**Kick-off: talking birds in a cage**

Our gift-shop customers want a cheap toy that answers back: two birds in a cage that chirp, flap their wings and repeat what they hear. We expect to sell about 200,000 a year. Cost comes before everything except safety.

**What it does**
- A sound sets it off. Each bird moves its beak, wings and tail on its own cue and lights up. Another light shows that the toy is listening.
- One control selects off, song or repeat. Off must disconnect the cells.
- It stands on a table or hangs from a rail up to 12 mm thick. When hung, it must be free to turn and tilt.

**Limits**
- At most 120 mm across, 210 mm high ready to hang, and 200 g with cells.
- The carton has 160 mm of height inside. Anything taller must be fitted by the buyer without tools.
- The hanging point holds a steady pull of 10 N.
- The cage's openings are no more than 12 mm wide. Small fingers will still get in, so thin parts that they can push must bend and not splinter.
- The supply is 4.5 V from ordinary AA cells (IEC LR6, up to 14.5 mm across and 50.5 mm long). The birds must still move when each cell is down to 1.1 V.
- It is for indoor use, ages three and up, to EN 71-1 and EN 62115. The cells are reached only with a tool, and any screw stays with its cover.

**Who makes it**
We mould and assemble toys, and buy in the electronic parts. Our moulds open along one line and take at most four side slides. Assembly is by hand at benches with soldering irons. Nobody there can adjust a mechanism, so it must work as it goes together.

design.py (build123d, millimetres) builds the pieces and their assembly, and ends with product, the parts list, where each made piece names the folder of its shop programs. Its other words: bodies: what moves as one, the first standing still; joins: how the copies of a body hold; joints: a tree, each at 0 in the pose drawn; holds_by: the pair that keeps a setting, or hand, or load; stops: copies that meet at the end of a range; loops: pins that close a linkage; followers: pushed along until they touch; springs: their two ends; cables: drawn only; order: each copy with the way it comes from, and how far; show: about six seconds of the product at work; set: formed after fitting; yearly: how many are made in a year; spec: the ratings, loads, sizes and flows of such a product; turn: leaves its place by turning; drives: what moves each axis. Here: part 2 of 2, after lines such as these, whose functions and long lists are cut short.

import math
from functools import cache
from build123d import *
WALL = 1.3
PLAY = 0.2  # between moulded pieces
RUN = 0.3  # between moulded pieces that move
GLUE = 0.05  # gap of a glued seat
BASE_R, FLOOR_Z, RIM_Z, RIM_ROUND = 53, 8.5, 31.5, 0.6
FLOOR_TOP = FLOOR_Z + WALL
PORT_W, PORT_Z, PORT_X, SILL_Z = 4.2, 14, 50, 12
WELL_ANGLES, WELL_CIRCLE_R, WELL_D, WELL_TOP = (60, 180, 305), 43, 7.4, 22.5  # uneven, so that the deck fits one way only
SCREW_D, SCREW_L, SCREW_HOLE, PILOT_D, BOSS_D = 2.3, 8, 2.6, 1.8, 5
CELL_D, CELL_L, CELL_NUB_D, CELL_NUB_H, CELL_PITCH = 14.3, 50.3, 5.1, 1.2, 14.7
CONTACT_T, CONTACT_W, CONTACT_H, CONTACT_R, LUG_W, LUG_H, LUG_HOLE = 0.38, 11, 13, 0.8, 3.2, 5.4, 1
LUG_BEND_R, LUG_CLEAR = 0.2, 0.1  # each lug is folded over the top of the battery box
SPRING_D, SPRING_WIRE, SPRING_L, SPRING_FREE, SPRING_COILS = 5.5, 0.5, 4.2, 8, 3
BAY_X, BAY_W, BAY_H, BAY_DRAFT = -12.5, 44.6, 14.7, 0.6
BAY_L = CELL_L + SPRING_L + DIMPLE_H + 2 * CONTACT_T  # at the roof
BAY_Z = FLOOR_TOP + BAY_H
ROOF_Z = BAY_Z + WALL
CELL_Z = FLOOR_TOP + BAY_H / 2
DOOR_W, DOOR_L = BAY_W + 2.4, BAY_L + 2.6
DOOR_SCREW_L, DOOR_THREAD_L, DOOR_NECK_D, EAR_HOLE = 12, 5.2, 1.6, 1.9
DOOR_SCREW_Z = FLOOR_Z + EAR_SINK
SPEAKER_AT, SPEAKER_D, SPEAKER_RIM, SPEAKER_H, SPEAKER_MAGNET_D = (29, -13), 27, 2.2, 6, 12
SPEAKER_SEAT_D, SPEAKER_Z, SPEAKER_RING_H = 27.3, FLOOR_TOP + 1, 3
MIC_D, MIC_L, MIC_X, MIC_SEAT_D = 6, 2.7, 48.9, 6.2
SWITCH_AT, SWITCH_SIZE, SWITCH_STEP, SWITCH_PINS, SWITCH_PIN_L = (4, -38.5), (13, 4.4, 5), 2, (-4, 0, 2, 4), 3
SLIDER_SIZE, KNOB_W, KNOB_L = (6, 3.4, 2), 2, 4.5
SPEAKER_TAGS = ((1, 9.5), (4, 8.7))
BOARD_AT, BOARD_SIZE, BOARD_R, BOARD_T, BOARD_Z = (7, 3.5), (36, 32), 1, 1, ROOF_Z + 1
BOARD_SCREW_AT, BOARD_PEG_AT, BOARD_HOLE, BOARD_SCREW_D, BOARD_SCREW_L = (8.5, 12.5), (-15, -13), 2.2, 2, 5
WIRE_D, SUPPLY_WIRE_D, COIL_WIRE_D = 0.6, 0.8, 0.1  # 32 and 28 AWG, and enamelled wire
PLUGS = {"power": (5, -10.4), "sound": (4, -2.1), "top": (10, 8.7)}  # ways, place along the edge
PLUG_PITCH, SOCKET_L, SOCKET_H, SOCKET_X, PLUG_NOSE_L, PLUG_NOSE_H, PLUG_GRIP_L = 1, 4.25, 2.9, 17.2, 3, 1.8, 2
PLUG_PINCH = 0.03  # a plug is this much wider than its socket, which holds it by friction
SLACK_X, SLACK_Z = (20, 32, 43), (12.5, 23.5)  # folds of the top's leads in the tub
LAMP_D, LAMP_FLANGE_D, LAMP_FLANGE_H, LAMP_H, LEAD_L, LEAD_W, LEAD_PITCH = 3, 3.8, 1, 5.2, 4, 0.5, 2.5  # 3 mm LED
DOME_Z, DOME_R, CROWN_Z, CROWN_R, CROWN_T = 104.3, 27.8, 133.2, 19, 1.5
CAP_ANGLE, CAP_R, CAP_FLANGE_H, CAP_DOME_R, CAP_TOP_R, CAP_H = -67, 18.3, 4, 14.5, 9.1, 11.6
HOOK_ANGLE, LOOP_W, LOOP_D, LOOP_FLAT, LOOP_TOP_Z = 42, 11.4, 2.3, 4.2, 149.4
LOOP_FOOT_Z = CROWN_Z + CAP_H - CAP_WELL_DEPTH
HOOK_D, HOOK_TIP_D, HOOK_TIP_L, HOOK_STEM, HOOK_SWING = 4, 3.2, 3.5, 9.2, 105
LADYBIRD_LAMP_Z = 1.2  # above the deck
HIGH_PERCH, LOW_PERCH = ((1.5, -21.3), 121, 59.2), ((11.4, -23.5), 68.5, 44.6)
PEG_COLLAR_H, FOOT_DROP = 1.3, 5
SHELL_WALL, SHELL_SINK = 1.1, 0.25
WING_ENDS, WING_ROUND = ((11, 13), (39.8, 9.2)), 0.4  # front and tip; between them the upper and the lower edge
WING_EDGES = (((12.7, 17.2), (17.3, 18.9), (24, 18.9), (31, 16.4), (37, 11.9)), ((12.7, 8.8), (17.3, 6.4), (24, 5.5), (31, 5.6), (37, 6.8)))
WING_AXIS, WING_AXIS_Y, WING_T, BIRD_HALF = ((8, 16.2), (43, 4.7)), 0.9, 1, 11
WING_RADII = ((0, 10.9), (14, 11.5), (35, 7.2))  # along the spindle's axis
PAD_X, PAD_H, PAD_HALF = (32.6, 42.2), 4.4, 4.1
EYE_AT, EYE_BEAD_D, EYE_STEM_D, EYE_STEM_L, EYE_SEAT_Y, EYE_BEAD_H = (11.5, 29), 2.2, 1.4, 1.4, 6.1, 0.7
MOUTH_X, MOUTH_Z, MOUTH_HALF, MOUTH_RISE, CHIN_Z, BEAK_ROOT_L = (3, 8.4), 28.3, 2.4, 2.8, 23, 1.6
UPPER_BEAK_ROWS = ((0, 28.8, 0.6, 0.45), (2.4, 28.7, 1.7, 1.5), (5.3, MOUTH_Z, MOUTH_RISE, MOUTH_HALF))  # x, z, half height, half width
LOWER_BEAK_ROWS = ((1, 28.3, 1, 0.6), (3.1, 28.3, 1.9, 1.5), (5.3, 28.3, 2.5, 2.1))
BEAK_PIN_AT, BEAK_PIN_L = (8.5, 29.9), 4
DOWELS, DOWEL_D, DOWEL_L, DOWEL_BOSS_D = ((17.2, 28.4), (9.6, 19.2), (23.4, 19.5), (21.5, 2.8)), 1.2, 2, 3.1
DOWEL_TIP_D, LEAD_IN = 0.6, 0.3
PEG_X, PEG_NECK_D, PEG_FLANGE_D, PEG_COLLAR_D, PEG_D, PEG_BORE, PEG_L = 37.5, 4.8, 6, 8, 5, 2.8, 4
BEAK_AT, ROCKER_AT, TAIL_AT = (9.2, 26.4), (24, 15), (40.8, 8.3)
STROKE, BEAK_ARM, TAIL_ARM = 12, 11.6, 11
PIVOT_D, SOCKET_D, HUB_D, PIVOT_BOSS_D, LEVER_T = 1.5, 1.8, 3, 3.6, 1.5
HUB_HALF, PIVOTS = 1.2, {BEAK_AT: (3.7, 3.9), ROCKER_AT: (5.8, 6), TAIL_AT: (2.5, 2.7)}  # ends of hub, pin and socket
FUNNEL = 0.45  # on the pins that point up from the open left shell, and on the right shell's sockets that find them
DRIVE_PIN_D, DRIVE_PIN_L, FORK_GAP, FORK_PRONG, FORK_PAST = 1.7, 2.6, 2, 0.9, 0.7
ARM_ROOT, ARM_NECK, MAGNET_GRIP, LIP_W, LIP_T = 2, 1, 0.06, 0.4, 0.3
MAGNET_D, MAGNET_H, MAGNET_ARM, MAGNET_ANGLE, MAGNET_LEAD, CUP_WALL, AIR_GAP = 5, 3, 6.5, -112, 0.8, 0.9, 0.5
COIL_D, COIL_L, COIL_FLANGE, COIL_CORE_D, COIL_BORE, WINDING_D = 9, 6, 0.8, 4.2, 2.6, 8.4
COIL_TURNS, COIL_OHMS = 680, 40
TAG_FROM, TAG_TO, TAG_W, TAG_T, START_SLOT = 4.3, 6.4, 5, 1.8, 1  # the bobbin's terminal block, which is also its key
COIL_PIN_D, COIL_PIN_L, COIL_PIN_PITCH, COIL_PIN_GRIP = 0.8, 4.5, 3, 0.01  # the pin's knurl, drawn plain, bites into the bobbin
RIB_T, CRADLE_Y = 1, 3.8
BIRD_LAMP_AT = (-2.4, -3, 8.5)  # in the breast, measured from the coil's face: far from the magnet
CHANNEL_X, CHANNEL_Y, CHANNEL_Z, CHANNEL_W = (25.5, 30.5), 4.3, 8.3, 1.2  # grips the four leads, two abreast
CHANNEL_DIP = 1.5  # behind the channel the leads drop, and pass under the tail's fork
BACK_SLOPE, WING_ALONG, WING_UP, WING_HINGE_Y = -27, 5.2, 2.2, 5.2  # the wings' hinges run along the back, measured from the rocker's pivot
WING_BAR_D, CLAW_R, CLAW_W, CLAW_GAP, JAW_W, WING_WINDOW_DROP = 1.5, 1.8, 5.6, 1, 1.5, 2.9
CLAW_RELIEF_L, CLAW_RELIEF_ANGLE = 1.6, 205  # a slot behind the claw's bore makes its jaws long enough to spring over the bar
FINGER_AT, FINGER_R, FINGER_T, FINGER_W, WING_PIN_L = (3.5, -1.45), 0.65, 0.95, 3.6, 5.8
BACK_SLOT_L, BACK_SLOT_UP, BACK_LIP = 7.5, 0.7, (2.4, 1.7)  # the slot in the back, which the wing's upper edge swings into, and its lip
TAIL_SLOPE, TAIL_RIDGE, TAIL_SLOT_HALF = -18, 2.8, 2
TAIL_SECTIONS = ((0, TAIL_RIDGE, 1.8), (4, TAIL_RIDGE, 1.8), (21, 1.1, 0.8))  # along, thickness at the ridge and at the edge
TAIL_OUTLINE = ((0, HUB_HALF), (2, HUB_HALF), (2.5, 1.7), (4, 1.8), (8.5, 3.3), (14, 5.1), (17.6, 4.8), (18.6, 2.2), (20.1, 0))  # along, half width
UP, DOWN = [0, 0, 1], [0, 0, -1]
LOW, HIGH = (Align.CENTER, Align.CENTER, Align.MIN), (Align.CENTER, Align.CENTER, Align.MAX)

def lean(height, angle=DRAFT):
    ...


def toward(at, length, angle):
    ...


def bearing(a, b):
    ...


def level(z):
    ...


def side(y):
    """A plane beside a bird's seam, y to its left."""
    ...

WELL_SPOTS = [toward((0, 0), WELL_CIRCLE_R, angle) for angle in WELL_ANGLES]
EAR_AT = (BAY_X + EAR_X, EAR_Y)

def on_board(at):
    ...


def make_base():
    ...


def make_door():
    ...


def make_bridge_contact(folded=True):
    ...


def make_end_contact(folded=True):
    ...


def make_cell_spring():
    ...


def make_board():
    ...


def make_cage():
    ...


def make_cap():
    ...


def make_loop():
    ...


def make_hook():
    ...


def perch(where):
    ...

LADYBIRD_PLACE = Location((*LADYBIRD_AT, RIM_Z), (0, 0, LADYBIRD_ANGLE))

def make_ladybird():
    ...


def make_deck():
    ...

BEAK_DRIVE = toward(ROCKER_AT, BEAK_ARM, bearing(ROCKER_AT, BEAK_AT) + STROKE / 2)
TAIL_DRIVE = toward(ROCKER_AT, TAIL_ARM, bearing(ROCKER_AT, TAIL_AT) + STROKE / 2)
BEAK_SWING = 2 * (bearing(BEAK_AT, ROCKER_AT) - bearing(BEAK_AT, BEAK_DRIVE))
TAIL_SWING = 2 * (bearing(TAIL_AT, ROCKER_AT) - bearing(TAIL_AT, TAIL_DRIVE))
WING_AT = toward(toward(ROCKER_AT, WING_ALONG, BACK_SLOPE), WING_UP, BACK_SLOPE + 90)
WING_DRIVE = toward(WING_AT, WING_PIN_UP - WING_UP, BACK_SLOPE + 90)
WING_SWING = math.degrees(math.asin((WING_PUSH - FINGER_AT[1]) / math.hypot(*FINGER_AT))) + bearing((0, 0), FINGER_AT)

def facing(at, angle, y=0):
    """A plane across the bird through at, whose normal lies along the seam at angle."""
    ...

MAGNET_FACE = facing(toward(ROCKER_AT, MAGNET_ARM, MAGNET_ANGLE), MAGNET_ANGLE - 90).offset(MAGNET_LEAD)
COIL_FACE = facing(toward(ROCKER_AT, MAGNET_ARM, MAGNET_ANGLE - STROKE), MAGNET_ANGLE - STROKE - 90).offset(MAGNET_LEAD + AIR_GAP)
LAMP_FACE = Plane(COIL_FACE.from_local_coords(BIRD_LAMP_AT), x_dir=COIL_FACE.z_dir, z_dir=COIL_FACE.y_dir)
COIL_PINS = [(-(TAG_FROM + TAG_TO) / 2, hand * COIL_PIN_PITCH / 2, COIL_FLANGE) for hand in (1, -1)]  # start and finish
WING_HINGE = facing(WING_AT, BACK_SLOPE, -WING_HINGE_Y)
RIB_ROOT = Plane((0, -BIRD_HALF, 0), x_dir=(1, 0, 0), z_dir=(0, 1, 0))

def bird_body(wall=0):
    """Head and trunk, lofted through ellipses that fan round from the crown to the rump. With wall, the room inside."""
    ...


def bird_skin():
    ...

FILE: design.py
def shell_openings():
    """Notches in the seam for beak, tail and peg."""
    with BuildPart() as openings:
        with BuildSketch(facing((MOUTH_X[0], MOUTH_Z), 0)):
            Ellipse(MOUTH_HALF + GLUE, MOUTH_RISE + GLUE)
        extrude(amount=MOUTH_X[1] - MOUTH_X[0])
        with BuildSketch(Plane.XZ):
            with Locations((MOUTH_X[0], CHIN_Z)):
                Rectangle(MOUTH_X[1] - MOUTH_X[0], MOUTH_Z - CHIN_Z, align=Align.MIN)
        extrude(amount=LEVER_T / 2 + PLAY, both=True)
        # the slot's lower edge is the tail's rest, its upper edge the stop that clicks
        with BuildSketch(Plane.XZ):
            down, up = TAIL_SLOPE, TAIL_SLOPE + TAIL_SWING
            low, high = toward(TAIL_AT, TAIL_RIDGE / 2, down - 90), toward(TAIL_AT, TAIL_RIDGE / 2 + 0.02, up + 90)
            Polygon(low, toward(low, 5, down), toward(high, 5, up), high, align=None)
            with Locations(TAIL_AT):
                Circle(HUB_D / 2 + PLAY)
        extrude(amount=TAIL_SLOT_HALF, both=True)
        with BuildSketch(Plane.XZ), Locations((PEG_X, 0)):
            neck, flange = PEG_NECK_D / 2 + GLUE, PEG_FLANGE_D / 2 + PLAY / 2
            Polygon((0, -0.5), (neck, -0.5), (neck, SHELL_WALL), (flange, SHELL_WALL), (flange, PAD_H - 1), (flange - 1, PAD_H + 1), (0, PAD_H + 1), align=None)
        revolve(axis=Axis((PEG_X, 0, 0), (0, 0, 1)))
    return openings.part


def shell_sockets(left):
    """Blind holes with lead-ins for the pivots, the upper beak's pin and, in the left shell, the other's dowels."""
    holes = [(at, SOCKET_D, HUB_HALF + RUN / 2, depth, LEAD_IN if left else FUNNEL) for at, (_, depth) in PIVOTS.items()]
    holes += [(BEAK_PIN_AT, DOWEL_D + 2 * GLUE, LEVER_T / 2 + PLAY, BEAK_PIN_L / 2 + PLAY, LEAD_IN)]
    holes += [(at, DOWEL_D + 2 * GLUE, 0, DOWEL_L + PLAY, LEAD_IN) for at in DOWELS if left]
    with BuildPart() as sockets:
        for at, d, mouth, depth, lead in holes:
            with BuildSketch(side(-1)), Locations(at):
                Circle(d / 2)
            extrude(amount=depth + 1)
            with Locations(side(mouth)), Locations(at):
                Cone(d / 2 + lead, d / 2, lead, align=LOW)
    return sockets.part


def wing_window():
    """The window for a wing's claw and the slot behind it, both under the blunt lip of the back."""
    (lip, top), reach, half = BACK_LIP, WING_HINGE_Y, (CLAW_W + RUN) / 2
    with BuildPart() as window:
        for low, end in ((-WING_WINDOW_DROP, half), (BACK_SLOT_UP, BACK_SLOT_L)):
            with BuildSketch(WING_HINGE.offset(-half)):
                Polygon((-reach, low), (reach, low), (reach, top), (lip, top), (lip, 2 * top), (-reach, 2 * top), align=None)
            extrude(amount=half + end)
    return window.part


def on_coil(along):
    """A place on the coil's axis, in a sketch for ribs that stand on the left shell."""
    at = COIL_FACE.offset(along).origin
    return Location((at.X, -at.Z), 90 + STROKE - MAGNET_ANGLE)


@cache
def half_shell():
    """The left half of a bird, with the bosses and ribs that carry its works."""
    with BuildPart() as ribs:
        bosses = [(at, PIVOT_BOSS_D, HUB_HALF + RUN / 2) for at in PIVOTS]
        bosses += [(BEAK_PIN_AT, DOWEL_BOSS_D, LEVER_T / 2 + PLAY), *((at, DOWEL_BOSS_D, 0) for at in DOWELS)]
        for (x, z), d, y in bosses:
            with Locations(side(y)), Locations((x, z)):
                Cone(d / 2, d / 2 + lean(BIRD_HALF), BIRD_HALF, align=LOW)
        # cradle for the coil
        with BuildSketch(RIB_ROOT), Locations(on_coil(COIL_L / 2)):
            Rectangle(COIL_L + 2 * RIB_T + PLAY, RIB_T + PLAY)
            with GridLocations(COIL_L - RIB_T - PLAY, 0, 2, 1):
                Rectangle(RIB_T + PLAY, TAG_W + 2 * RIB_T + PLAY)
        extrude(amount=BIRD_HALF - CRADLE_Y, taper=BAY_DRAFT)
        with Locations(COIL_FACE.offset(-GLUE)):
            Cylinder(WINDING_D / 2 + GLUE, COIL_L + 2 * GLUE, align=LOW, mode=Mode.SUBTRACT)
            with Locations((0, 0, 0), (0, 0, COIL_L - RIB_T - PLAY)):
                Cylinder(COIL_D / 2 + GLUE, RIB_T + PLAY + 2 * GLUE, align=LOW, mode=Mode.SUBTRACT)
        add(bird_body(0.7 * SHELL_WALL), mode=Mode.INTERSECT)
    with BuildPart() as shell:
        add(bird_skin())
        add(bird_body(SHELL_WALL), mode=Mode.SUBTRACT)
        add(shell_openings(), mode=Mode.SUBTRACT)
        add(wing_window(), mode=Mode.SUBTRACT)
        with Locations(WING_HINGE):
            Cylinder(WING_BAR_D / 2, CLAW_W + RUN + 2 * RIB_T)
        for end in (-1, 1):
            with BuildSketch(WING_HINGE.offset(end * (CLAW_W + RUN) / 2)):
                Rectangle(RIB_T, WING_BAR_D - PLAY, align=(Align.MIN, Align.CENTER))
            extrude(amount=end * RIB_T)
        add(ribs.part)
        with Locations(side(EYE_SEAT_Y)), Locations(EYE_AT):
            Cylinder((EYE_BEAD_D + PLAY) / 2, 2, align=LOW, mode=Mode.SUBTRACT)
            Cylinder(EYE_STEM_D / 2 + GLUE, 2, align=HIGH, mode=Mode.SUBTRACT)
    return shell.part


@cache
def make_left_shell():
    """The works are laid into this half: it alone has the lamp's saddle, the channel for the leads and the notch for the bobbin's key."""
    with BuildPart() as ribs:
        with BuildSketch(RIB_ROOT), Locations(on_coil(COIL_L + GLUE + COIL_D / 2)):
            Rectangle(COIL_D, RIB_T + PLAY)
        extrude(amount=BIRD_HALF + BIRD_LAMP_AT[0], taper=BAY_DRAFT)
        with Locations(LAMP_FACE):
            Cylinder(LAMP_D / 2 + GLUE, LAMP_H, align=LOW, mode=Mode.SUBTRACT)
        with BuildSketch(side(CHANNEL_Y)), Locations((CHANNEL_X[0], CHANNEL_Z)), GridLocations(0, CHANNEL_W + RIB_T, 1, 2):
            Rectangle(CHANNEL_X[1] - CHANNEL_X[0], RIB_T, align=(Align.MIN, Align.CENTER))
        extrude(amount=BIRD_HALF - CHANNEL_Y)
        add(bird_body(0.6 * SHELL_WALL), mode=Mode.INTERSECT)
    with BuildPart() as shell:
        add(half_shell())
        add(ribs.part)
        with Locations(COIL_FACE.offset(RIB_T + PLAY + GLUE)):
            Box(TAG_TO + GLUE, TAG_W + 2 * GLUE, 3 * RIB_T, align=(Align.MAX, Align.CENTER, Align.MAX), mode=Mode.SUBTRACT)
        add(shell_sockets(True), mode=Mode.SUBTRACT)
    return shell.part


@cache
def make_right_shell():
    with BuildPart() as shell:
        add(half_shell())
        add(shell_sockets(False), mode=Mode.SUBTRACT)
        with Locations(Plane.XZ), Locations(*DOWELS):
            Cylinder(DOWEL_D / 2, DOWEL_L - 2 * LEAD_IN, align=HIGH)
            with Locations((0, 0, 2 * LEAD_IN - DOWEL_L)):
                Cone(DOWEL_TIP_D / 2, DOWEL_D / 2, 2 * LEAD_IN, align=HIGH)
        mirror(about=Plane.XZ, mode=Mode.REPLACE)
    return shell.part


@cache
def spindle(wall=0):
    """The round form that a wing is cut from. With wall, its hollow side."""
    root, tip = (Vector(x, WING_AXIS_Y, z) for x, z in WING_AXIS)
    with BuildPart() as form:
        with BuildSketch(Plane(root, x_dir=tip - root, z_dir=(tip - root).cross(Vector(0, 1, 0)))):
            with BuildLine():
                arc = Spline([(x, r - wall) for x, r in WING_RADII])
                Polyline(arc @ 1, (WING_RADII[-1][0], 0), (0, 0), arc @ 0)
            make_face()
        revolve(axis=Axis(root, tip - root))
    return form.part


def claw_opening():
    """The claw's bore, its flared throat, the relief behind it and the room over the finger."""
    lip, floor, end = (WING_BAR_D + PLAY) / 2, FINGER_AT[1] - FINGER_R + FINGER_T, FINGER_AT[0] + 2 * FINGER_R
    with BuildSketch() as opening:
        Polygon((0, -CLAW_GAP / 2), (lip, -CLAW_GAP / 2), (CLAW_R, floor), (FINGER_AT[0], floor), (FINGER_AT[0], FINGER_AT[1]), (end, FINGER_AT[1]),
                (end, CLAW_R), (CLAW_R - 0.4, CLAW_R), (CLAW_R - 0.4, lip), (lip, CLAW_GAP / 2), (0, CLAW_GAP / 2), align=None)
        Circle(lip)
        with Locations(toward((0, 0), CLAW_RELIEF_L / 2, CLAW_RELIEF_ANGLE)):
            SlotCenterToCenter(CLAW_RELIEF_L, CLAW_GAP, rotation=CLAW_RELIEF_ANGLE)
        with Locations(FINGER_AT):
            Circle(FINGER_R, mode=Mode.SUBTRACT)
    return opening.sketch


@cache
def make_left_wing():
    """A dished teardrop. Its claw snaps onto the shell's bar with a jaw at each end, and its finger reaches under the rocker's pin."""
    with BuildPart() as wing:
        with BuildSketch(Plane.XZ):
            with BuildLine():
                for edge, up in zip(WING_EDGES, (1, -1)):
                    Spline(WING_ENDS[0], *edge, WING_ENDS[1], tangents=((0, up), (0, -up)), tangent_scalars=(1, 0.8))
            make_face()
        extrude(amount=BIRD_HALF)
        add(spindle(), mode=Mode.INTERSECT)
        fillet(wing.faces().sort_by(Axis.Y)[0].edges(), WING_ROUND)
        add(spindle(WING_T), mode=Mode.SUBTRACT)
        with BuildPart():
            with BuildSketch(WING_HINGE):
                under = FINGER_AT[1] - FINGER_R
                Polygon((-WING_HINGE_Y, under), (FINGER_AT[0], under), (FINGER_AT[0], CLAW_R), (-WING_HINGE_Y, CLAW_R), align=None)
                add(claw_opening(), mode=Mode.SUBTRACT)
                with Locations(FINGER_AT):
                    Circle(FINGER_R)
            extrude(amount=CLAW_W / 2, both=True)
            with Locations(WING_HINGE):
                Box(CLAW_R, 2 * CLAW_R, CLAW_W - 2 * JAW_W, align=(Align.MIN, Align.MIN, Align.CENTER), mode=Mode.SUBTRACT)
                with Locations([(CLAW_R, 0, end * (FINGER_W + CLAW_W) / 2) for end in (-1, 1)]):
                    Box(WING_HINGE_Y, 4 * CLAW_R, CLAW_W, align=(Align.MIN, Align.CENTER, Align.CENTER), mode=Mode.SUBTRACT)
            add(spindle(WING_T / 4), mode=Mode.INTERSECT)
    return wing.part


@cache
def make_right_wing():
    with BuildPart() as wing:
        add(make_left_wing())
        mirror(about=Plane.XZ, mode=Mode.REPLACE)
    return wing.part


@cache
def make_eye():
    with BuildPart() as eye:
        with BuildSketch(Plane.XZ):
            with BuildLine():
                bead, stem = EYE_BEAD_D / 2, EYE_STEM_D / 2
                Polyline((0, EYE_BEAD_H), (0, -EYE_STEM_L), (stem - PLAY, -EYE_STEM_L), (stem, PLAY - EYE_STEM_L), (stem, 0), (bead, 0), (bead, EYE_BEAD_H / 2))
                TangentArc((0, EYE_BEAD_H), (bead, EYE_BEAD_H / 2), tangent=(1, 0))
            make_face()
        revolve(axis=Axis.Z)
    return eye.part


def beak_loft(rows):
    with BuildPart() as beak:
        for x, z, height, width in rows:
            with BuildSketch(Plane((x, 0, z), x_dir=(0, 0, -1), z_dir=(1, 0, 0))):
                Ellipse(height, width)
        loft()
    return beak.part


def pivot(at):
    """A lever's hub with its two pins; the right one is pointed."""
    with BuildPart() as axle:
        with Locations(Plane.XZ), Locations(at):
            Cylinder(HUB_D / 2, 2 * HUB_HALF)
            Cylinder(PIVOT_D / 2, 2 * PIVOTS[at][0])
        chamfer(axle.faces().sort_by(Axis.Y)[0].edges(), PLAY)
        chamfer(axle.faces().sort_by(Axis.Y)[-1].edges(), FUNNEL)
    return axle.part


def fork(at, drive):
    """A lever from its pivot to a fork round the rocker's pin."""
    reach, half = math.dist(at, drive), FORK_GAP / 2 + FORK_PRONG
    with BuildSketch() as lever:
        with Locations(Location(at, bearing(at, drive))):
            Polygon((0, -1), (reach - 2.6, -half), (reach + FORK_PAST, -half), (reach + FORK_PAST, half), (reach - 2.6, half), (0, 1), align=None)
            with Locations((reach + 1, 0)):
                SlotCenterToCenter(3, FORK_GAP, mode=Mode.SUBTRACT)
    return lever.sketch


@cache
def make_upper_beak():
    with BuildPart() as beak:
        add(beak_loft(UPPER_BEAK_ROWS))
        extrude(beak.faces().sort_by(Axis.X)[-1], amount=BEAK_ROOT_L)
        split(bisect_by=level(MOUTH_Z + PLAY / 2))
        # tang and cross pin
        with BuildSketch(Plane.XZ):
            with Locations(Location(BEAK_PIN_AT, 10)), Locations((-1, 0)):
                SlotCenterToCenter(2, DOWEL_D + 0.4)
        extrude(amount=LEVER_T / 2, both=True)
        with BuildPart() as pin:
            with Locations(Plane.XZ), Locations(BEAK_PIN_AT):
                Cylinder(DOWEL_D / 2, BEAK_PIN_L)
            chamfer(pin.edges().filter_by(GeomType.CIRCLE), LEAD_IN)
    return beak.part


@cache
def make_lower_beak():
    with BuildPart() as beak:
        add(beak_loft(LOWER_BEAK_ROWS))
        split(bisect_by=level(MOUTH_Z - PLAY / 2), keep=Keep.BOTTOM)
        with BuildSketch(Plane.XZ):
            root = LOWER_BEAK_ROWS[-1][0] - 0.4
            Polygon((root, MOUTH_Z - 0.4), (root, MOUTH_Z - 1.9), (BEAK_AT[0], BEAK_AT[1] - 1), (BEAK_AT[0], BEAK_AT[1] + 1), align=None)
            add(fork(BEAK_AT, BEAK_DRIVE))
        extrude(amount=LEVER_T / 2, both=True)
        add(pivot(BEAK_AT))
    return beak.part


@cache
def make_tail():
    """Three feathers on a thick root. It is within a finger's reach, so it is of PP, which bends and leaves no splinter."""
    with BuildPart() as tail:
        blade = Plane((TAIL_AT[0], 0, TAIL_AT[1]), x_dir=facing(TAIL_AT, TAIL_SLOPE).z_dir, z_dir=facing(TAIL_AT, TAIL_SLOPE + 90).z_dir)
        with BuildSketch(blade):
            with BuildLine():
                Polyline((0, 0), *TAIL_OUTLINE[:4])
                Spline(TAIL_OUTLINE[3:-1], tangents=((1, 0.2), (0.05, -1)))
                SagittaArc(*TAIL_OUTLINE[-2:], 0.35)
                mirror(about=Plane.XZ)
            make_face()
        extrude(amount=TAIL_RIDGE, both=True)
        half = max(half for _, half in TAIL_OUTLINE) + 0.5
        for along, ridge, edge in TAIL_SECTIONS:
            with BuildSketch(facing(TAIL_AT, TAIL_SLOPE).offset(along)):
                Polygon((0, ridge / 2), (-half, edge / 2), (-half, -edge / 2), (0, -ridge / 2), (half, -edge / 2), (half, edge / 2), align=None)
        loft(ruled=True, mode=Mode.INTERSECT)
        with BuildSketch(Plane.XZ):
            add(fork(TAIL_AT, TAIL_DRIVE))
        extrude(amount=LEVER_T / 2, both=True)
        add(pivot(TAIL_AT))
    return tail.part


@cache
def make_rocker(staked=True):
    """The rim of its cup is moulded straight, and staked hot over the magnet."""
    cup = MAGNET_FACE.offset(-(MAGNET_H + CUP_WALL) / 2).origin
    with BuildPart() as rocker:
        with BuildSketch(Plane.XZ):
            for end, width in ((BEAK_DRIVE, ARM_NECK), (TAIL_DRIVE, ARM_NECK), (WING_DRIVE, LEVER_T), ((cup.X, cup.Z), ARM_ROOT)):
                with Locations(Location(ROCKER_AT, bearing(ROCKER_AT, end))):
                    reach = math.dist(ROCKER_AT, end)
                    Polygon((0, -ARM_ROOT / 2), (reach, -width / 2), (reach, width / 2), (0, ARM_ROOT / 2), align=None)
        extrude(amount=LEVER_T / 2, both=True)
        add(pivot(ROCKER_AT))
        with Locations(Plane.XZ), Locations(BEAK_DRIVE, TAIL_DRIVE):
            Cylinder(DRIVE_PIN_D / 2, DRIVE_PIN_L)
        with Locations(Plane.XZ), Locations(WING_DRIVE):
            Cylinder(DRIVE_PIN_D / 2, WING_PIN_L)
        with Locations(MAGNET_FACE):
            Cylinder(MAGNET_D / 2 + CUP_WALL, MAGNET_H + CUP_WALL, align=HIGH)
            Cylinder((MAGNET_D - MAGNET_GRIP) / 2, MAGNET_H, align=HIGH, mode=Mode.SUBTRACT)
        outer, bore = MAGNET_D / 2 + CUP_WALL, (MAGNET_D - MAGNET_GRIP) / 2
        inner = bore - LIP_W if staked else bore
        with BuildSketch(MAGNET_FACE):
            Circle(outer)
            Circle(inner, mode=Mode.SUBTRACT)
        extrude(amount=LIP_T * (outer ** 2 - (bore - LIP_W) ** 2) / (outer ** 2 - inner ** 2))
    return rocker.part


def bobbin_cores(depth):
    """The bobbin's bore, start slot and pin holes, which open toward the magnet."""
    with BuildPart() as cores:
        Cone(COIL_BORE / 2, COIL_BORE / 2 - lean(COIL_L), COIL_L, align=LOW)
        Cylinder(COIL_BORE / 2, depth, align=HIGH)
        with Locations((-COIL_CORE_D / 2 - GLUE, 0, COIL_FLANGE)):
            Box(TAG_TO, START_SLOT, depth, align=(Align.MAX, Align.CENTER, Align.MAX))
        with Locations(COIL_PINS):
            Cylinder((COIL_PIN_D - COIL_PIN_GRIP) / 2, depth, align=HIGH)
    return cores.part


@cache
def make_bobbin():
    """Its terminal block fits the left shell's notch one way only. The winding starts on the lower pin, enters by the slot, and runs clockwise as the magnet sees it."""
    with BuildPart() as bobbin:
        Cylinder(COIL_D / 2, COIL_L, align=LOW)
        with BuildSketch(level(COIL_FLANGE)):
            Circle(COIL_D / 2)
            Circle(COIL_CORE_D / 2, mode=Mode.SUBTRACT)
        extrude(amount=COIL_L - 2 * COIL_FLANGE, mode=Mode.SUBTRACT)
        with Locations((-TAG_TO, 0, COIL_FLANGE)):
            Box(TAG_TO, TAG_W, COIL_FLANGE, align=(Align.MIN, Align.CENTER, Align.MAX))
            Box(TAG_TO - TAG_FROM, TAG_W, TAG_T, align=(Align.MIN, Align.CENTER, Align.MAX))
        add(bobbin_cores(TAG_T), mode=Mode.SUBTRACT)
    return bobbin.part


@cache
def make_peg():
    """Carries a bird on its rock, and takes its wires down."""
    with BuildPart() as peg:
        with BuildSketch(Plane.XZ):
            neck, top, end = SHELL_WALL + GLUE, SHELL_WALL + GLUE + RIB_T, -PEG_COLLAR_H - PEG_L
            Polygon((PEG_BORE / 2, end), (PEG_D / 2 - 0.3, end), (PEG_D / 2, end + 0.4), (PEG_D / 2, -PEG_COLLAR_H), (PEG_COLLAR_D / 2, -PEG_COLLAR_H),
                    (PEG_COLLAR_D / 2, 0), (PEG_NECK_D / 2, 0), (PEG_NECK_D / 2, neck), (PEG_FLANGE_D / 2, neck), (PEG_FLANGE_D / 2, top),
                    (PEG_BORE / 2 + lean(top - end), top), align=None)
        revolve(axis=Axis.Z)
    return peg.part


# ---------------------------------------------------------------- bought parts

@cache
def make_winding():
    with BuildPart() as winding:
        with BuildSketch(level(COIL_FLANGE)):
            Circle(WINDING_D / 2)
            Circle(COIL_CORE_D / 2, mode=Mode.SUBTRACT)
        extrude(amount=COIL_L - 2 * COIL_FLANGE)
    return winding.part


@cache
def make_coil_pin():
    with BuildPart() as pin:
        Cylinder(COIL_PIN_D / 2, COIL_PIN_L, align=HIGH)
        chamfer(pin.edges().filter_by(GeomType.CIRCLE), 0.15)
    return pin.part


@cache
def make_magnet():
    """Bought unmagnetised, and magnetised in the staked rocker, north toward the coil; the fixture takes the rocker one way only."""
    with BuildPart() as magnet:
        Cylinder(MAGNET_D / 2, MAGNET_H, align=LOW)
        chamfer(magnet.edges().filter_by(GeomType.CIRCLE), 0.15)
    return magnet.part


@cache
def make_lamp():
    with BuildPart() as lamp:
        Cylinder(LAMP_D / 2, LAMP_H, align=LOW)
        fillet(lamp.edges().sort_by(Axis.Z)[-1], LAMP_D / 2 - 0.1)
        Cylinder(LAMP_FLANGE_D / 2, LAMP_FLANGE_H, align=LOW)
        with GridLocations(LEAD_PITCH, 0, 2, 1):
            Box(LEAD_W, LEAD_W, LEAD_L, align=HIGH)
    return lamp.part


@cache
def make_cell():
    with BuildPart() as cell:
        Cylinder(CELL_D / 2, CELL_L - CELL_NUB_H, align=LOW)
        chamfer(cell.edges().filter_by(GeomType.CIRCLE), 0.4)
        Cylinder(CELL_NUB_D / 2, CELL_L, align=LOW)
    return cell.part


@cache
def make_screw(d, length):
    """Thread-forming pan head screw with a cross recess."""
    head, high = 1.9 * d, 0.83 * d
    with BuildPart() as screw:
        with BuildSketch(Plane.XZ):
            Polygon((0, -length), (0.1 * d, -length), (d / 2, 0.8 * d - length), (d / 2, 0), (head / 2, 0), (head / 2, 0.58 * high), (head / 3, high), (0, high), align=None)
        revolve(axis=Axis.Z)
        with BuildSketch(level(high)), PolarLocations(0, 2, angular_range=180):
            Rectangle(d, d / 4)
        extrude(amount=-high / 2, mode=Mode.SUBTRACT)
    return screw.part


@cache
def make_door_screw():
    """The same screw with a blunt end, and a neck that is longer than its thread and the door's ear together."""
    with BuildPart() as screw:
        add(make_screw(SCREW_D, DOOR_SCREW_L + SCREW_D))
        split(bisect_by=level(-DOOR_SCREW_L))
        chamfer(screw.faces().sort_by(Axis.Z)[0].edges(), 0.4)
        with BuildSketch():
            Circle(SCREW_D)
            Circle(DOOR_NECK_D / 2, mode=Mode.SUBTRACT)
        extrude(amount=DOOR_THREAD_L - DOOR_SCREW_L, mode=Mode.SUBTRACT)
    return screw.part

def plug_nose(ways, pinch=0):
    """What enters a socket, from its mouth: two ribs along its underside let it in one way up only."""
    with BuildPart() as nose:
        with BuildSketch(Plane.YZ), Locations((0, SOCKET_H - 0.4)):
            Rectangle((ways + 0.4) * PLUG_PITCH + pinch, PLUG_NOSE_H, align=(Align.CENTER, Align.MAX))
            with GridLocations(ways * PLUG_PITCH, 0, 2, 1):
                Rectangle(0.4 + pinch, PLUG_NOSE_H + 0.4, align=(Align.CENTER, Align.MAX))
        extrude(amount=-PLUG_NOSE_L)
    return nose.part


@cache
def make_socket(ways):
    with BuildPart() as socket:
        Box(SOCKET_L, (ways + 2) * PLUG_PITCH, SOCKET_H, align=(Align.MAX, Align.CENTER, Align.MIN))
        add(plug_nose(ways), mode=Mode.SUBTRACT)
    return socket.part


@cache
def make_plug(ways):
    with BuildPart() as plug:
        with Locations((0, 0, SOCKET_H)):
            Box(PLUG_GRIP_L, (ways + 1) * PLUG_PITCH, SOCKET_H - 0.1, align=(Align.MIN, Align.CENTER, Align.MAX))
        add(plug_nose(ways, PLUG_PINCH))
    return plug.part


@cache
def make_speaker():
    with BuildPart() as speaker:
        with BuildSketch(Plane.XZ):
            rim, pot = SPEAKER_D / 2, SPEAKER_MAGNET_D / 2
            Polygon((0, 0.6), (pot - 1, 1.4), (rim - 1.5, 0.4), (rim - 1.5, 0), (rim, 0), (rim, SPEAKER_RIM), (rim - 2, SPEAKER_RIM),
                    (pot, SPEAKER_RIM + 1), (pot, SPEAKER_H), (0, SPEAKER_H), align=None)
        revolve(axis=Axis.Z)
        with Locations([(*at, SPEAKER_RIM) for at in SPEAKER_TAGS]):
            Box(2.4, 2.4, 0.8, align=LOW)
    return speaker.part


@cache
def make_microphone():
    with BuildPart() as capsule:
        Cylinder(MIC_D / 2, MIC_L, align=HIGH)
        fillet(capsule.edges().filter_by(GeomType.CIRCLE), 0.3)
    return capsule.part


@cache
def make_switch():
    with BuildPart() as switch:
        Box(*SWITCH_SIZE, align=LOW)
        Box(SLIDER_SIZE[0] + 2 * SWITCH_STEP, SLIDER_SIZE[1] + 0.1, SLIDER_SIZE[2] + 0.5, align=LOW, mode=Mode.SUBTRACT)
        Box(*SWITCH_SIZE[:2], 0.4, align=LOW)
        Box(KNOB_W + 2 * SWITCH_STEP + PLAY, KNOB_W + 0.1, 0.4, align=LOW, mode=Mode.SUBTRACT)
        with Locations([(x, 0, SWITCH_SIZE[2]) for x in SWITCH_PINS]):
            Box(0.5, 0.8, SWITCH_PIN_L, align=LOW)
    return switch.part


@cache
def make_slider():
    with BuildPart() as slider:
        with Locations((0, 0, 0.45)):
            Box(*SLIDER_SIZE, align=LOW)
            Box(KNOB_W, KNOB_W, KNOB_L, align=HIGH)
    return slider.part


# ---------------------------------------------------------------- places

PERCHES = {"high": perch(HIGH_PERCH), "low": perch(LOW_PERCH)}
BIRDS = list(PERCHES.values())
FLIP = Rot(180, 0, 0)
EYES = [Location(side(EYE_SEAT_Y)) * Pos(EYE_AT), Location(side(-EYE_SEAT_Y)) * Pos(EYE_AT) * FLIP]
LADYBIRD_LAMP = LADYBIRD_PLACE * Pos(0, 0, LADYBIRD_LAMP_Z) * Rot(0, 0, 90)
CELL_ENDS = [(BAY_X + k * CELL_PITCH, way) for k, way in ((-1, 1), (0, -1), (1, 1))]  # and the way the plus pole points


def in_bay(x, end, z, gap=0):
    """On an end wall of the bay (end = 1 or -1), with z into the bay and y up."""
    return Location(Plane((x, end * (BAY_L / 2 - gap), z), x_dir=(end, 0, 0), z_dir=(0, -end, 0)))


PLUG_PLACES = {name: Pos(*on_board((SOCKET_X, y)), BOARD_Z + BOARD_T) for name, (_, y) in PLUGS.items()}
SPRING_SEATS = [in_bay(x, -plus, CELL_Z, CONTACT_T) for x, plus in CELL_ENDS]


def spot(place, *point):
    return list((place * Pos(*point)).position)


def way(place, *vector):
    return list((place * Pos(*vector)).position - place.position)


if __name__ == "__main__":
    assembly = Compound(children=[
        Location() * make_base(),  # Base-1
        Pos(BAY_X, 0, FLOOR_Z) * make_door(),  # Battery door-1
        Location() * make_deck(),  # Deck-1
        LADYBIRD_PLACE * make_ladybird(),  # Ladybird-1
        Location() * make_cage(),  # Cage-1
        Location((0, 0, CROWN_Z), (0, 0, CAP_ANGLE)) * make_cap(),  # Cap-1
        Location((0, 0, LOOP_FOOT_Z), (0, 0, HOOK_ANGLE)) * make_loop(),  # Loop-1
        Location((0, 0, LOOP_TOP_Z), (0, 0, HOOK_ANGLE)) * make_hook(),  # Hook-1
        BIRDS[0] * make_left_shell(),  # Orange left shell-1
        BIRDS[0] * make_right_shell(),  # Orange right shell-1
        BIRDS[0] * make_left_wing(),  # Orange left wing-1
        BIRDS[0] * make_right_wing(),  # Orange right wing-1
        BIRDS[0] * make_tail(),  # Orange tail-1
        BIRDS[1] * make_left_shell(),  # Cream left shell-1
        BIRDS[1] * make_right_shell(),  # Cream right shell-1
        BIRDS[1] * make_left_wing(),  # Cream left wing-1
        BIRDS[1] * make_right_wing(),  # Cream right wing-1
        BIRDS[1] * make_tail(),  # Cream tail-1
        *[bird * eye * make_eye() for bird in BIRDS for eye in EYES],  # Eye
        *[bird * make_upper_beak() for bird in BIRDS],  # Upper beak
        *[bird * make_lower_beak() for bird in BIRDS],  # Lower beak
        *[bird * make_rocker() for bird in BIRDS],  # Rocker
        *[bird * Location(MAGNET_FACE.offset(-MAGNET_H)) * make_magnet() for bird in BIRDS],  # Magnet
        *[bird * Location(COIL_FACE) * make_bobbin() for bird in BIRDS],  # Bobbin
        *[bird * Location(COIL_FACE) * make_winding() for bird in BIRDS],  # Coil
        *[bird * Location(COIL_FACE) * Pos(at) * make_coil_pin() for bird in BIRDS for at in COIL_PINS],  # Coil pin
        *[bird * Pos(PEG_X, 0, 0) * make_peg() for bird in BIRDS],  # Peg
        *[place * make_lamp() for place in (*(bird * Location(LAMP_FACE) for bird in BIRDS), LADYBIRD_LAMP)],  # LED
        *[in_bay(BAY_X + end * CELL_PITCH / 2, end, BAY_Z) * make_bridge_contact() for end in (-1, 1)],  # Bridge contact
        *[in_bay(BAY_X - end * CELL_PITCH, end, BAY_Z) * make_end_contact() for end in (-1, 1)],  # End contact
        *[seat * make_cell_spring() for seat in SPRING_SEATS],  # Cell spring
        *[seat * Pos(0, 0, SPRING_L) * make_cell() for seat in SPRING_SEATS],  # Cell
        Pos(*BOARD_AT, BOARD_Z) * make_board(),  # Board-1
        PLUG_PLACES["power"] * make_socket(PLUGS["power"][0]),  # Power socket-1
        PLUG_PLACES["power"] * make_plug(PLUGS["power"][0]),  # Power plug-1
        PLUG_PLACES["sound"] * make_socket(PLUGS["sound"][0]),  # Sound socket-1
        PLUG_PLACES["sound"] * make_plug(PLUGS["sound"][0]),  # Sound plug-1
        PLUG_PLACES["top"] * make_socket(PLUGS["top"][0]),  # Top socket-1
        PLUG_PLACES["top"] * make_plug(PLUGS["top"][0]),  # Top plug-1
        Pos(*SPEAKER_AT, SPEAKER_Z) * make_speaker(),  # Speaker-1
        Location(Plane.YZ.offset(MIC_X)) * Pos(0, PORT_Z) * make_microphone(),  # Microphone-1
        Pos(*SWITCH_AT, FLOOR_TOP) * make_switch(),  # Mode switch-1
        Pos(SWITCH_AT[0] - SWITCH_STEP, SWITCH_AT[1], FLOOR_TOP) * make_slider(),  # Mode slider-1
        *[Pos(*at, WELL_TOP - WALL) * FLIP * make_screw(SCREW_D, SCREW_L) for at in WELL_SPOTS],  # Case screw
        Pos(*EAR_AT, DOOR_SCREW_Z) * FLIP * make_door_screw(),  # Door screw-1
        Pos(*on_board(BOARD_SCREW_AT), BOARD_Z + BOARD_T) * make_screw(BOARD_SCREW_D, BOARD_SCREW_L),  # Board screw-1
    ])


# ---------------------------------------------------------------- wiring

def wire(colour, *corners, d=WIRE_D):
    """A stranded lead along straight runs, rounded at each corner."""
    points = [Vector(p) for p in corners]
    runs = [b - a for a, b in zip(points, points[1:])]
    room = [run.length * (0.95 if k in (0, len(runs) - 1) else 0.48) for k, run in enumerate(runs)]
    through = [(points[0], runs[0])]
    for k, corner in enumerate(points[1:-1]):
        reach = min(room[k], room[k + 1], 6)
        through += [(corner - runs[k].normalized() * reach, runs[k]), (corner + runs[k + 1].normalized() * reach, runs[k + 1])]
    through.append((points[-1], runs[-1]))
    return {"d": d, "finish": colour if colour == "copper" else colour + " plastic", "through": [["frame", list(p), list(v.normalized())] for p, v in through]}


def plug_way(name, pin):
    """Where a lead enters the back of a plug; pin 1 is the one nearest the front of the toy."""
    return spot(PLUG_PLACES[name], PLUG_GRIP_L, (pin - (PLUGS[name][0] + 1) / 2) * PLUG_PITCH, SOCKET_H / 2)


def into_plug(name, pin, z):
    """A lead's last corners: up from height z, and into its plug."""
    x, y, top = plug_way(name, pin)
    return (SLACK_X[1], y, z), (SLACK_X[1], y, top), (x, y, top)


def top_slack(pin):
    """The folds that a lead of the top lies in, from high at the tub's wall to its plug."""
    (inner, _, outer), (low, high), y = SLACK_X, SLACK_Z, plug_way("top", pin)[1]
    return (outer, y, high + 3), (outer, y, low), (inner, y, low), (inner, y, high), *into_plug("top", pin, high)


def bird_wires(bird, first_pin):
    """Two leads from the coil's pins and two from the lamp: along the left shell's channel, through peg and rock, to the top's plug."""
    leads, (front, back) = [], CHANNEL_X

    def coil(*point):
        return tuple(COIL_FACE.from_local_coords(point))

    for k, hand in enumerate((-1, 1)):
        x, y, z = COIL_PINS[k]
        tail = coil(-WINDING_D / 2, 0, z + 0.1), coil(-WINDING_D / 2 - 0.2, -hand * 0.2, z - TAG_T - 0.8), coil(x, y, z - TAG_T - 0.8)
        leads.append(wire("copper", *(spot(bird, *p) for p in tail), d=COIL_WIRE_D))
        lane = CHANNEL_Z + hand * WIRE_D / 2
        from_coil = [coil(x, y, z - COIL_PIN_L + 0.5), (front - 1, -4.8, lane), (back + 1, -4.8, lane), (back + 4, -2.4, lane - CHANNEL_DIP)]
        from_lamp = [tuple(LAMP_FACE.from_local_coords((-hand * LEAD_PITCH / 2, 0, 1 - LEAD_L))), (18.4, -4.6 - 0.3 * hand, 18.6),
                     (21.2, -5.7 - 0.3 * hand, 14.9), (23, -5.9 - 0.3 * hand, 11.4), (front - 1.2, -5.4, lane), (back + 1.2, -5.4, lane), (back + 4.4, -2.9, lane - CHANNEL_DIP)]
        for n, (colour, inside) in enumerate(((("orange", "yellow")[k], from_coil), (("red", "white")[k], from_lamp))):
            pin, bore = first_pin + 2 * n + k, (PEG_X + (0.5 - n), hand * 0.5)
            inside = [*inside, (*bore, 5.6 - n * 0.6)]
            below = spot(bird, *bore, -PEG_COLLAR_H - PEG_L - 3.4)
            y = plug_way("top", pin)[1]
            if below[0] > 0:
                across = [below, (SLACK_X[1], y, 34.5), (SLACK_X[1] + 4, y, SLACK_Z[1] + 3)]
            else:
                behind, z = BOARD_AT[1] + BOARD_SIZE[1] / 2 + 2 + (pin - first_pin) * SUPPLY_WIRE_D, ROOF_Z + 1.5
                across = [(*below[:2], z), (below[0], behind, z), (SLACK_X[1], behind, z)]
            leads.append(wire(colour, *(spot(bird, *p) for p in inside), *across, *top_slack(pin)))
    return leads


def base_wires():
    lug_y, lug_z, leads = BAY_L / 2 + LUG_H - LUG_W / 2 - WALL - CONTACT_T, ROOF_Z + LUG_CLEAR + CONTACT_T, []
    plus, minus, beside = (BAY_X - CELL_PITCH, lug_y), (BAY_X + CELL_PITCH, -lug_y), BAY_X + BAY_W / 2 + 2.6
    leads.append(wire("red", (*plus, lug_z), (plus[0] + 6, lug_y, lug_z + 1), (beside, lug_y, lug_z + 1), (beside, 24, 20), (beside, -4.9, 20),
                      *into_plug("power", 5, 20), d=SUPPLY_WIRE_D))
    leads.append(wire("black", (*minus, lug_z), (minus[0] + 5, -lug_y, lug_z + 0.6), (beside + 1, -lug_y, 25), (beside + 1, -5.9, 21.5),
                      *into_plug("power", 4, 21.5), d=SUPPLY_WIRE_D))
    for k, (x, colour) in enumerate(zip(SWITCH_PINS[1:], ("brown", "blue", "violet"))):
        tag, y = (SWITCH_AT[0] + x, SWITCH_AT[1]), SWITCH_AT[1] + 6 - k * PLUG_PITCH
        leads.append(wire(colour, (*tag, FLOOR_TOP + SWITCH_SIZE[2] + SWITCH_PIN_L), (*tag, 22), (tag[0], y, 22), (beside + 2 + k, y, 22),
                          (beside + 5 + k, plug_way("power", 3 - k)[1], 22), *into_plug("power", 3 - k, 22), d=SUPPLY_WIRE_D))
    for k, hand in enumerate((-1, 1)):
        tag = (SPEAKER_AT[0] + SPEAKER_TAGS[k][0], SPEAKER_AT[1] + SPEAKER_TAGS[k][1])
        leads.append(wire("green", (*tag, SPEAKER_Z + SPEAKER_RIM + 0.8), (*tag, 17.5), *into_plug("sound", k + 1, 19)))
        leads.append(wire(("pink", "grey")[k], (MIC_X - MIC_L, hand, PORT_Z), (40, hand, PORT_Z), *into_plug("sound", k + 3, 18)))
        lead = spot(LADYBIRD_LAMP, hand * LEAD_PITCH / 2, 0, 1 - LEAD_L)
        leads.append(wire(("red", "white")[k], lead, (*lead[:2], ROOF_Z + 1), (33 - hand, lead[1], ROOF_Z + 1), (38 - hand, plug_way("top", k + 1)[1], SLACK_Z[1] + 3),
                          *top_slack(k + 1)))
    return leads


# ---------------------------------------------------------------- product

HANDS = {"left": -1, "right": 1}


def bird_copies(name):
    n, colour = {"high": (1, "Orange"), "low": (2, "Cream")}[name]
    copies = {part: f"{part.capitalize()}-{n}" for part in ("upper beak", "lower beak", "rocker", "magnet", "bobbin", "coil", "peg")}
    copies |= {"left": f"{colour} left shell-1", "right": f"{colour} right shell-1", "tail": f"{colour} tail-1"}
    copies |= {f"{hand} wing": f"{colour} {hand} wing-1" for hand in HANDS}
    copies |= {"start pin": f"Coil pin-{2 * n - 1}", "finish pin": f"Coil pin-{2 * n}"}
    return copies | {"lamp": f"LED-{n}", "left eye": f"Eye-{2 * n - 1}", "right eye": f"Eye-{2 * n}"}


def bird_mechanism(name):
    """One bird's share of each list in the product."""
    c, bird = bird_copies(name), PERCHES[name]
    left, right = way(bird, 0, -1, 0), way(bird, 0, 1, 0)
    rocker, beak, tail = (f"{name} {link}" for link in ("rocker", "beak", "tail"))
    wings = {hand: f"{name} {hand} wing" for hand in HANDS}

    def hinge(body, at, axis, swing, y=0):
        return {"name": body, "type": "hinge", "on": "frame", "moves": body, "at": spot(bird, at[0], y, at[1]), "axis": axis, "range": [0, round(swing, 1)]}

    def slot(body, at, pin):
        return {"type": "slot", "between": [body, rocker], "at": spot(bird, pin[0], 0, pin[1]), "axis": right, "along": way(bird, pin[0] - at[0], 0, pin[1] - at[1])}

    def lay(*copies):
        return {"put": list(copies), "from": right, "travel": 20}

    return {
        "bodies": {rocker: [c["rocker"], c["magnet"]], beak: [c["lower beak"]], tail: [c["tail"]], **{wings[hand]: [c[f"{hand} wing"]] for hand in HANDS}},
        # The shells are glued in their four dowel holes only, so that no glue comes near a pivot
        "joins": [[c["left"], c["right"], "glue"], [c["rocker"], c["magnet"], "stake"], [c["coil"], c["bobbin"], "linked"],
                  [c["upper beak"], c["left"], "glue"], [c["peg"], c["left"], "glue"], [c["peg"], "Deck-1", "glue"], [c["lamp"], c["left"], "glue"],
                  [c["bobbin"], c["left"], "glue"], [c["left eye"], c["left"], "glue"], [c["right eye"], c["right"], "glue"],
                  [c["start pin"], c["bobbin"], "press"], [c["finish pin"], c["bobbin"], "press"],
                  *([c[f"{hand} wing"], c[hand], "snap"] for hand in HANDS)],
        "joints": [hinge(rocker, ROCKER_AT, right, STROKE), hinge(beak, BEAK_AT, left, BEAK_SWING), hinge(tail, TAIL_AT, left, TAIL_SWING),
                   *(hinge(wings[hand], WING_AT, way(bird, *WING_HINGE.z_dir * y), WING_SWING, y * WING_HINGE_Y) for hand, y in HANDS.items())],
        "followers": [{"joint": wings[hand], "between": [c[f"{hand} wing"], c["rocker"]], "toward": -1} for hand in HANDS],
        "loops": [slot(beak, BEAK_AT, BEAK_DRIVE), slot(tail, TAIL_AT, TAIL_DRIVE)],
        "stops": [{"joint": tail, "at": at, "between": [c["tail"], c["left"]]} for at in (0, round(TAIL_SWING, 1))],
        # 100 mA draw the magnet with 0.026 N at rest and 0.053 N at the end of the stroke, on an arm of 6.5; at 3.3 V, 70% of that.
        # Wings and tail weigh on the rocker with 0.07 to 0.1 mN m, and bring it back in 40 ms.
        "drives": [{"joint": rocker, "by": [c["coil"], c["magnet"]], "rated": 0.00017, "peak": 0.00034, "speed": 300}],
        "order": [
            {"group": f"{name} coil", "steps": [
                {"put": [c["bobbin"]]}, put(c["start pin"], c["finish pin"], side=way(bird, *-COIL_FACE.z_dir), travel=6), {"put": [c["coil"]], "in_place": "wound"}]},
            {"group": rocker, "steps": [{"put": [c["rocker"]]}, {"put": [c["magnet"]], "from": way(bird, *MAGNET_FACE.z_dir), "travel": 6}]},
            {"group": f"{name} bird", "steps": [
                {"put": [c["left"]]}, lay(f"@{name} coil"), lay(c["lamp"]), lay(c["peg"]), lay(c["upper beak"]), lay(c["lower beak"]), lay(c["tail"]),
                lay(f"@{rocker}"), lay(c["right"]), put(c["left eye"], c["left wing"], side=left, travel=12), lay(c["right eye"], c["right wing"])]},
        ],
    }


def moulded(folder, material, finish):
    return {"folder": folder, "material": material, "finish": finish}


def put(*copies, side=UP, travel=30):
    return {"put": list(copies), "from": side, "travel": travel}


TEAL, WHITE, ORANGE, CREAM, RED = "#1a9aa8 plastic", "#f1eff5 plastic", "#f4431c plastic", "#ecd3b2 plastic", "#a8162b plastic"
SLIDE_SWITCH = "slide switch SS-13D07, 1 pole 3 positions, 30 V 0.5 A"
HOOK_AXIS = [*toward((0, 0), 1, HOOK_ANGLE), 0]
HIGH_BIRD, LOW_BIRD = bird_mechanism("high"), bird_mechanism("low")
BOTH = {key: HIGH_BIRD[key] + LOW_BIRD[key] for key in HIGH_BIRD if key != "bodies"}
CHIRPS = [{"move": {"high rocker": high * STROKE, "low rocker": low * STROKE}, "seconds": 0.2}
          for high, low in ((1, 0), (0, 0), (1, 0), (0, 0), (0, 1), (0, 0), (0, 1), (0, 0), (1, 1), (0, 0), (1, 0), (0, 1), (1, 0), (0, 0))]

product = {
    "name": "Talking birds in a cage",
    "yearly": 200000,  # an estimate
    # The birds' shells and the ladybird are of unfilled, lightly dyed ABS, which a lamp glows through at their wall of 1.1 to 1.2
    "pieces": {
        "Base": moulded("base", "ABS", TEAL),
        "Battery door": moulded("door", "ABS", TEAL),
        "Deck": moulded("deck", "ABS", TEAL),
        "Ladybird": moulded("ladybird", "ABS", "#8e1826 plastic"),
        "Cage": moulded("cage", "PP", WHITE),
        "Cap": moulded("cap", "ABS", TEAL),
        "Loop": moulded("loop", "PP", TEAL),
        "Hook": moulded("hook", "PP", TEAL),
        "Orange left shell": moulded("left_shell", "ABS", ORANGE),
        "Orange right shell": moulded("right_shell", "ABS", ORANGE),
        "Orange left wing": moulded("left_wing", "PP", ORANGE),
        "Orange right wing": moulded("right_wing", "PP", ORANGE),
        "Orange tail": moulded("tail", "PP", ORANGE),
        "Cream left shell": moulded("left_shell", "ABS", CREAM),
        "Cream right shell": moulded("right_shell", "ABS", CREAM),
        "Cream left wing": moulded("left_wing", "PP", CREAM),
        "Cream right wing": moulded("right_wing", "PP", CREAM),
        "Cream tail": moulded("tail", "PP", CREAM),
        "Eye": moulded("eye", "ABS", "black plastic"),
        "Upper beak": moulded("upper_beak", "ABS", RED),
        "Lower beak": moulded("lower_beak", "PP", RED),
        "Rocker": moulded("rocker", "acetal (POM)", "white plastic") | {"set": True},
        "Bobbin": moulded("bobbin", "PA6", "white plastic"),
        "Peg": moulded("peg", "ABS", "black plastic"),
        "Bridge contact": {"folder": "bridge_contact", "material": "steel DC01", "finish": "nickel", "set": True},
        "End contact": {"folder": "end_contact", "material": "steel DC01", "finish": "nickel", "set": True},
        "Cell spring": {"folder": "cell_spring", "material": "spring steel", "finish": "nickel"},
        "Board": {"folder": "board", "material": "FR4", "finish": "green plastic"},
        "Coil": {"bought": f"enamelled copper wire 0.085, coil of {COIL_TURNS} turns, {COIL_OHMS} ohm, 4.5 V", "material": "copper", "finish": "copper", "grams": 0.7},
        "Coil pin": {"bought": f"terminal pin {COIL_PIN_D} x {COIL_PIN_L}, one end knurled, tinned brass", "material": "brass C260", "finish": "tin", "grams": 0.02},
        "Magnet": {"bought": "MAGNET 5x3"},
        **{f"{name.capitalize()} {half}": {"bought": f"{half} JST SH 1.0, {ways} ways, keyed, 50 V 1 A", "material": "PA6", "finish": "ivory plastic", "grams": round(0.02 * ways, 2)}
           for name, (ways, _) in PLUGS.items() for half in ("socket", "plug")},
        "LED": {"bought": "LED 3"},
        "Cell": {"bought": "CELL AA", "grams": 23},
        "Speaker": {"bought": "speaker 27 mm, 8 ohm 0.5 W, film cone", "material": "steel", "finish": "zinc steel", "grams": 5},
        "Microphone": {"bought": "electret microphone 6 x 2.7, 4.5 V 0.5 mA", "material": "aluminium", "finish": "black felt", "grams": 0.2},
        "Mode switch": {"bought": SLIDE_SWITCH, "material": "steel", "finish": "zinc steel", "grams": 0.6},
        "Mode slider": {"bought": SLIDE_SWITCH, "material": "acetal (POM)", "finish": "black plastic", "grams": 0.1},
        "Case screw": {"bought": "TAPPING 2.3x8"},
        "Door screw": {"bought": f"captive thread-forming pan head screw {SCREW_D} x {DOOR_SCREW_L}, neck {DOOR_NECK_D}, cross recess", "material": "steel", "finish": "zinc steel", "grams": 0.35,
                       "threads": [{"male": True, "d": SCREW_D, "pitch": -1, "from": [0, 0, DOOR_THREAD_L - DOOR_SCREW_L], "to": [0, 0, -DOOR_SCREW_L]}]},
        "Board screw": {"bought": "TAPPING 2x5"},
    },
    "bodies": {"frame": ["Base-1"], "loop": ["Loop-1"], "hook": ["Hook-1"], "slider": ["Mode slider-1"], **HIGH_BIRD["bodies"], **LOW_BIRD["bodies"]},
    "joins": [
        ["Cage-1", "Deck-1", "snap"], ["Cap-1", "Cage-1", "snap"], ["Loop-1", "Cap-1", "snap"],
        ["Hook-1", "Loop-1", "snap"], ["Battery door-1", "Base-1", "snap"],
        ["Ladybird-1", "Deck-1", "glue"], ["LED-3", "Ladybird-1", "glue"],
        ["Speaker-1", "Base-1", "glue"], ["Microphone-1", "Base-1", "glue"],
        ["Cell spring-1", "Bridge contact-1", "solder"], ["Cell spring-2", "Bridge contact-2", "solder"], ["Cell spring-3", "End contact-1", "solder"],
        *([f"{kind} contact-{n}", "Base-1", "stake"] for kind in ("Bridge", "End") for n in (1, 2)),
        *([f"{name.capitalize()} socket-1", "Board-1", "solder"] for name in PLUGS),
        *([f"{name.capitalize()} plug-1", f"{name.capitalize()} socket-1", "press"] for name in PLUGS),
        *BOTH["joins"],
    ],
    "joints": [
        *BOTH["joints"],
        {"name": "swivel", "type": "hinge", "on": "frame", "moves": "loop", "at": [0, 0, LOOP_FOOT_Z], "axis": UP},
        # the eye's grip is tuned on the mould's side pin; should it wear, the hook just swings freely
        {"name": "hook", "type": "hinge", "on": "loop", "moves": "hook", "at": [0, 0, LOOP_TOP_Z], "axis": HOOK_AXIS,
         "range": [-HOOK_SWING, HOOK_SWING], "holds_by": ["Hook-1", "Loop-1"]},
        # off, song, repeat
        {"name": "mode", "type": "slide", "on": "frame", "moves": "slider", "at": [*SWITCH_AT, FLOOR_TOP], "axis": [1, 0, 0],
         "range": [0, 2 * SWITCH_STEP], "holds_by": ["Mode slider-1", "Mode switch-1"]},
    ],
    "loops": BOTH["loops"],
    "followers": BOTH["followers"],
    "stops": [
        *BOTH["stops"],
        *({"joint": "hook", "at": at, "between": ["Hook-1", "Cap-1"]} for at in (-HOOK_SWING, HOOK_SWING)),
        *({"joint": "mode", "at": at, "between": ["Mode slider-1", "Mode switch-1"]} for at in (0, 2 * SWITCH_STEP)),
    ],
    "drives": BOTH["drives"],
    "springs": [{"copy": f"Cell spring-{n + 1}", "from": ["frame", spot(seat, 0, 0, 0)], "to": ["frame", spot(seat, 0, 0, SPRING_L)]}
                for n, seat in enumerate(SPRING_SEATS)],
    # One rail: three AA cells, 4.5 V, 0.49 A at the peak and under 0.3 A on average, through a resettable fuse, the mode switch, whose off position cuts everything,
    # and D1 or D2, which block reversed cells. Power plug J1: brown, blue and violet leads to the switch, red and black to the cells.
    # Speaker: U1's sound output through Q3 and R10, 0.25 A at the peak. Microphone: U1's amplifier input. Sound plug J2: green leads, and pink and grey.
    # Coils: 100 mA each, switched by Q1 and Q2, with flyback diodes D3 and D7. Top plug J3: orange, plus, to the start pin, which makes the coil's face
    # a south pole that draws the magnet's north; yellow to the finish pin.
    # Birds' LEDs and the ladybird's, which is lit while the toy listens: 12 mA each from three outputs of the voice chip U1. Top plug J3: red, plus, and white.
    # There are no brakes, encoders or fans, and no lead crosses a joint.
    # The leads come crimped, and are soldered to their parts on the bench. The top's are threaded through the rocks and then clicked into their plug;
    # they are long enough for the top to lie beside the base while it is plugged in.
    "cables": [*base_wires(), *bird_wires(BIRDS[1], 3), *bird_wires(BIRDS[0], 7)],
    "order": [
        *BOTH["order"],
        {"group": "ladybird", "steps": [{"put": ["Ladybird-1"]}, put("LED-3", side=DOWN, travel=12)]},
        {"group": "cage", "steps": [{"put": ["Cage-1"]}, put("Cap-1", travel=15)]},
        {"group": "top", "steps": [{"put": ["Deck-1"]}, put("@ladybird", side=DOWN), put("@high bird"), put("@low bird"), put("@cage", travel=80)]},
        *({"group": f"contact {n}", "steps": [{"put": [plate]}, put(f"Cell spring-{n}", side=[0, end, 0], travel=8)]}
          for n, plate, end in ((1, "Bridge contact-1", 1), (2, "Bridge contact-2", -1), (3, "End contact-1", 1))),
        {"group": "board", "steps": [{"put": ["Board-1"]}, put(*(f"{name.capitalize()} socket-1" for name in PLUGS), travel=8)]},
        {"put": ["Base-1"]},
        *(put(contact, side=DOWN) for contact in ("@contact 1", "@contact 2", "@contact 3", "End contact-2")),
        put("Speaker-1"), put("Microphone-1"), put("Mode switch-1", "Mode slider-1"), put("@board"), put("Board screw-1"),
        *(put(f"{name.capitalize()} plug-1", side=[1, 0, 0], travel=6) for name in PLUGS),
        put("@top"),
        put("Case screw-1", "Case screw-2", "Case screw-3", side=DOWN),
        put("Cell-1", "Cell-2", "Cell-3", side=DOWN),
        {"put": ["Battery door-1"], "turn": {"at": [BAY_X, -DOOR_L / 2, FLOOR_Z + WALL / 2], "axis": [1, 0, 0], "angle": -12}, "path": [[0, 3, -0.6], [0, 0, -20]]},
        put("Door screw-1", side=DOWN),
        put("Loop-1"),
        {"put": ["Hook-1"], "turn": {"at": [0, 0, LOOP_TOP_Z], "axis": HOOK_AXIS, "angle": -90}, "path": [[0, 0, 12]]},
    ],
    "show": [
        {"move": {"mode": SWITCH_STEP}, "seconds": 0.4}, {"light": True, "seconds": 0.3}, *CHIRPS,
        {"move": {"hook": 60}, "seconds": 0.6}, {"move": {"hook": -60}, "seconds": 0.9}, {"move": {"hook": 0}, "seconds": 0.6},
        {"move": {"swivel": 180}, "seconds": 0.6}, {"move": {"swivel": 0}, "seconds": 0.6},
        {"light": False, "seconds": 0.2}, {"move": {"mode": 0}, "seconds": 0.3},
    ],
    "spec": {
        "size": [106, 106, 184],
        "grams": 175,  # an estimate: about 105 for the toy, and 70 for its three cells
        "volts": 4.5,
        "loads": [{"on": "Hook-1", "newtons": 10, "way": UP, "at": [0, 0, LOOP_TOP_Z + 31]}],
    },
}
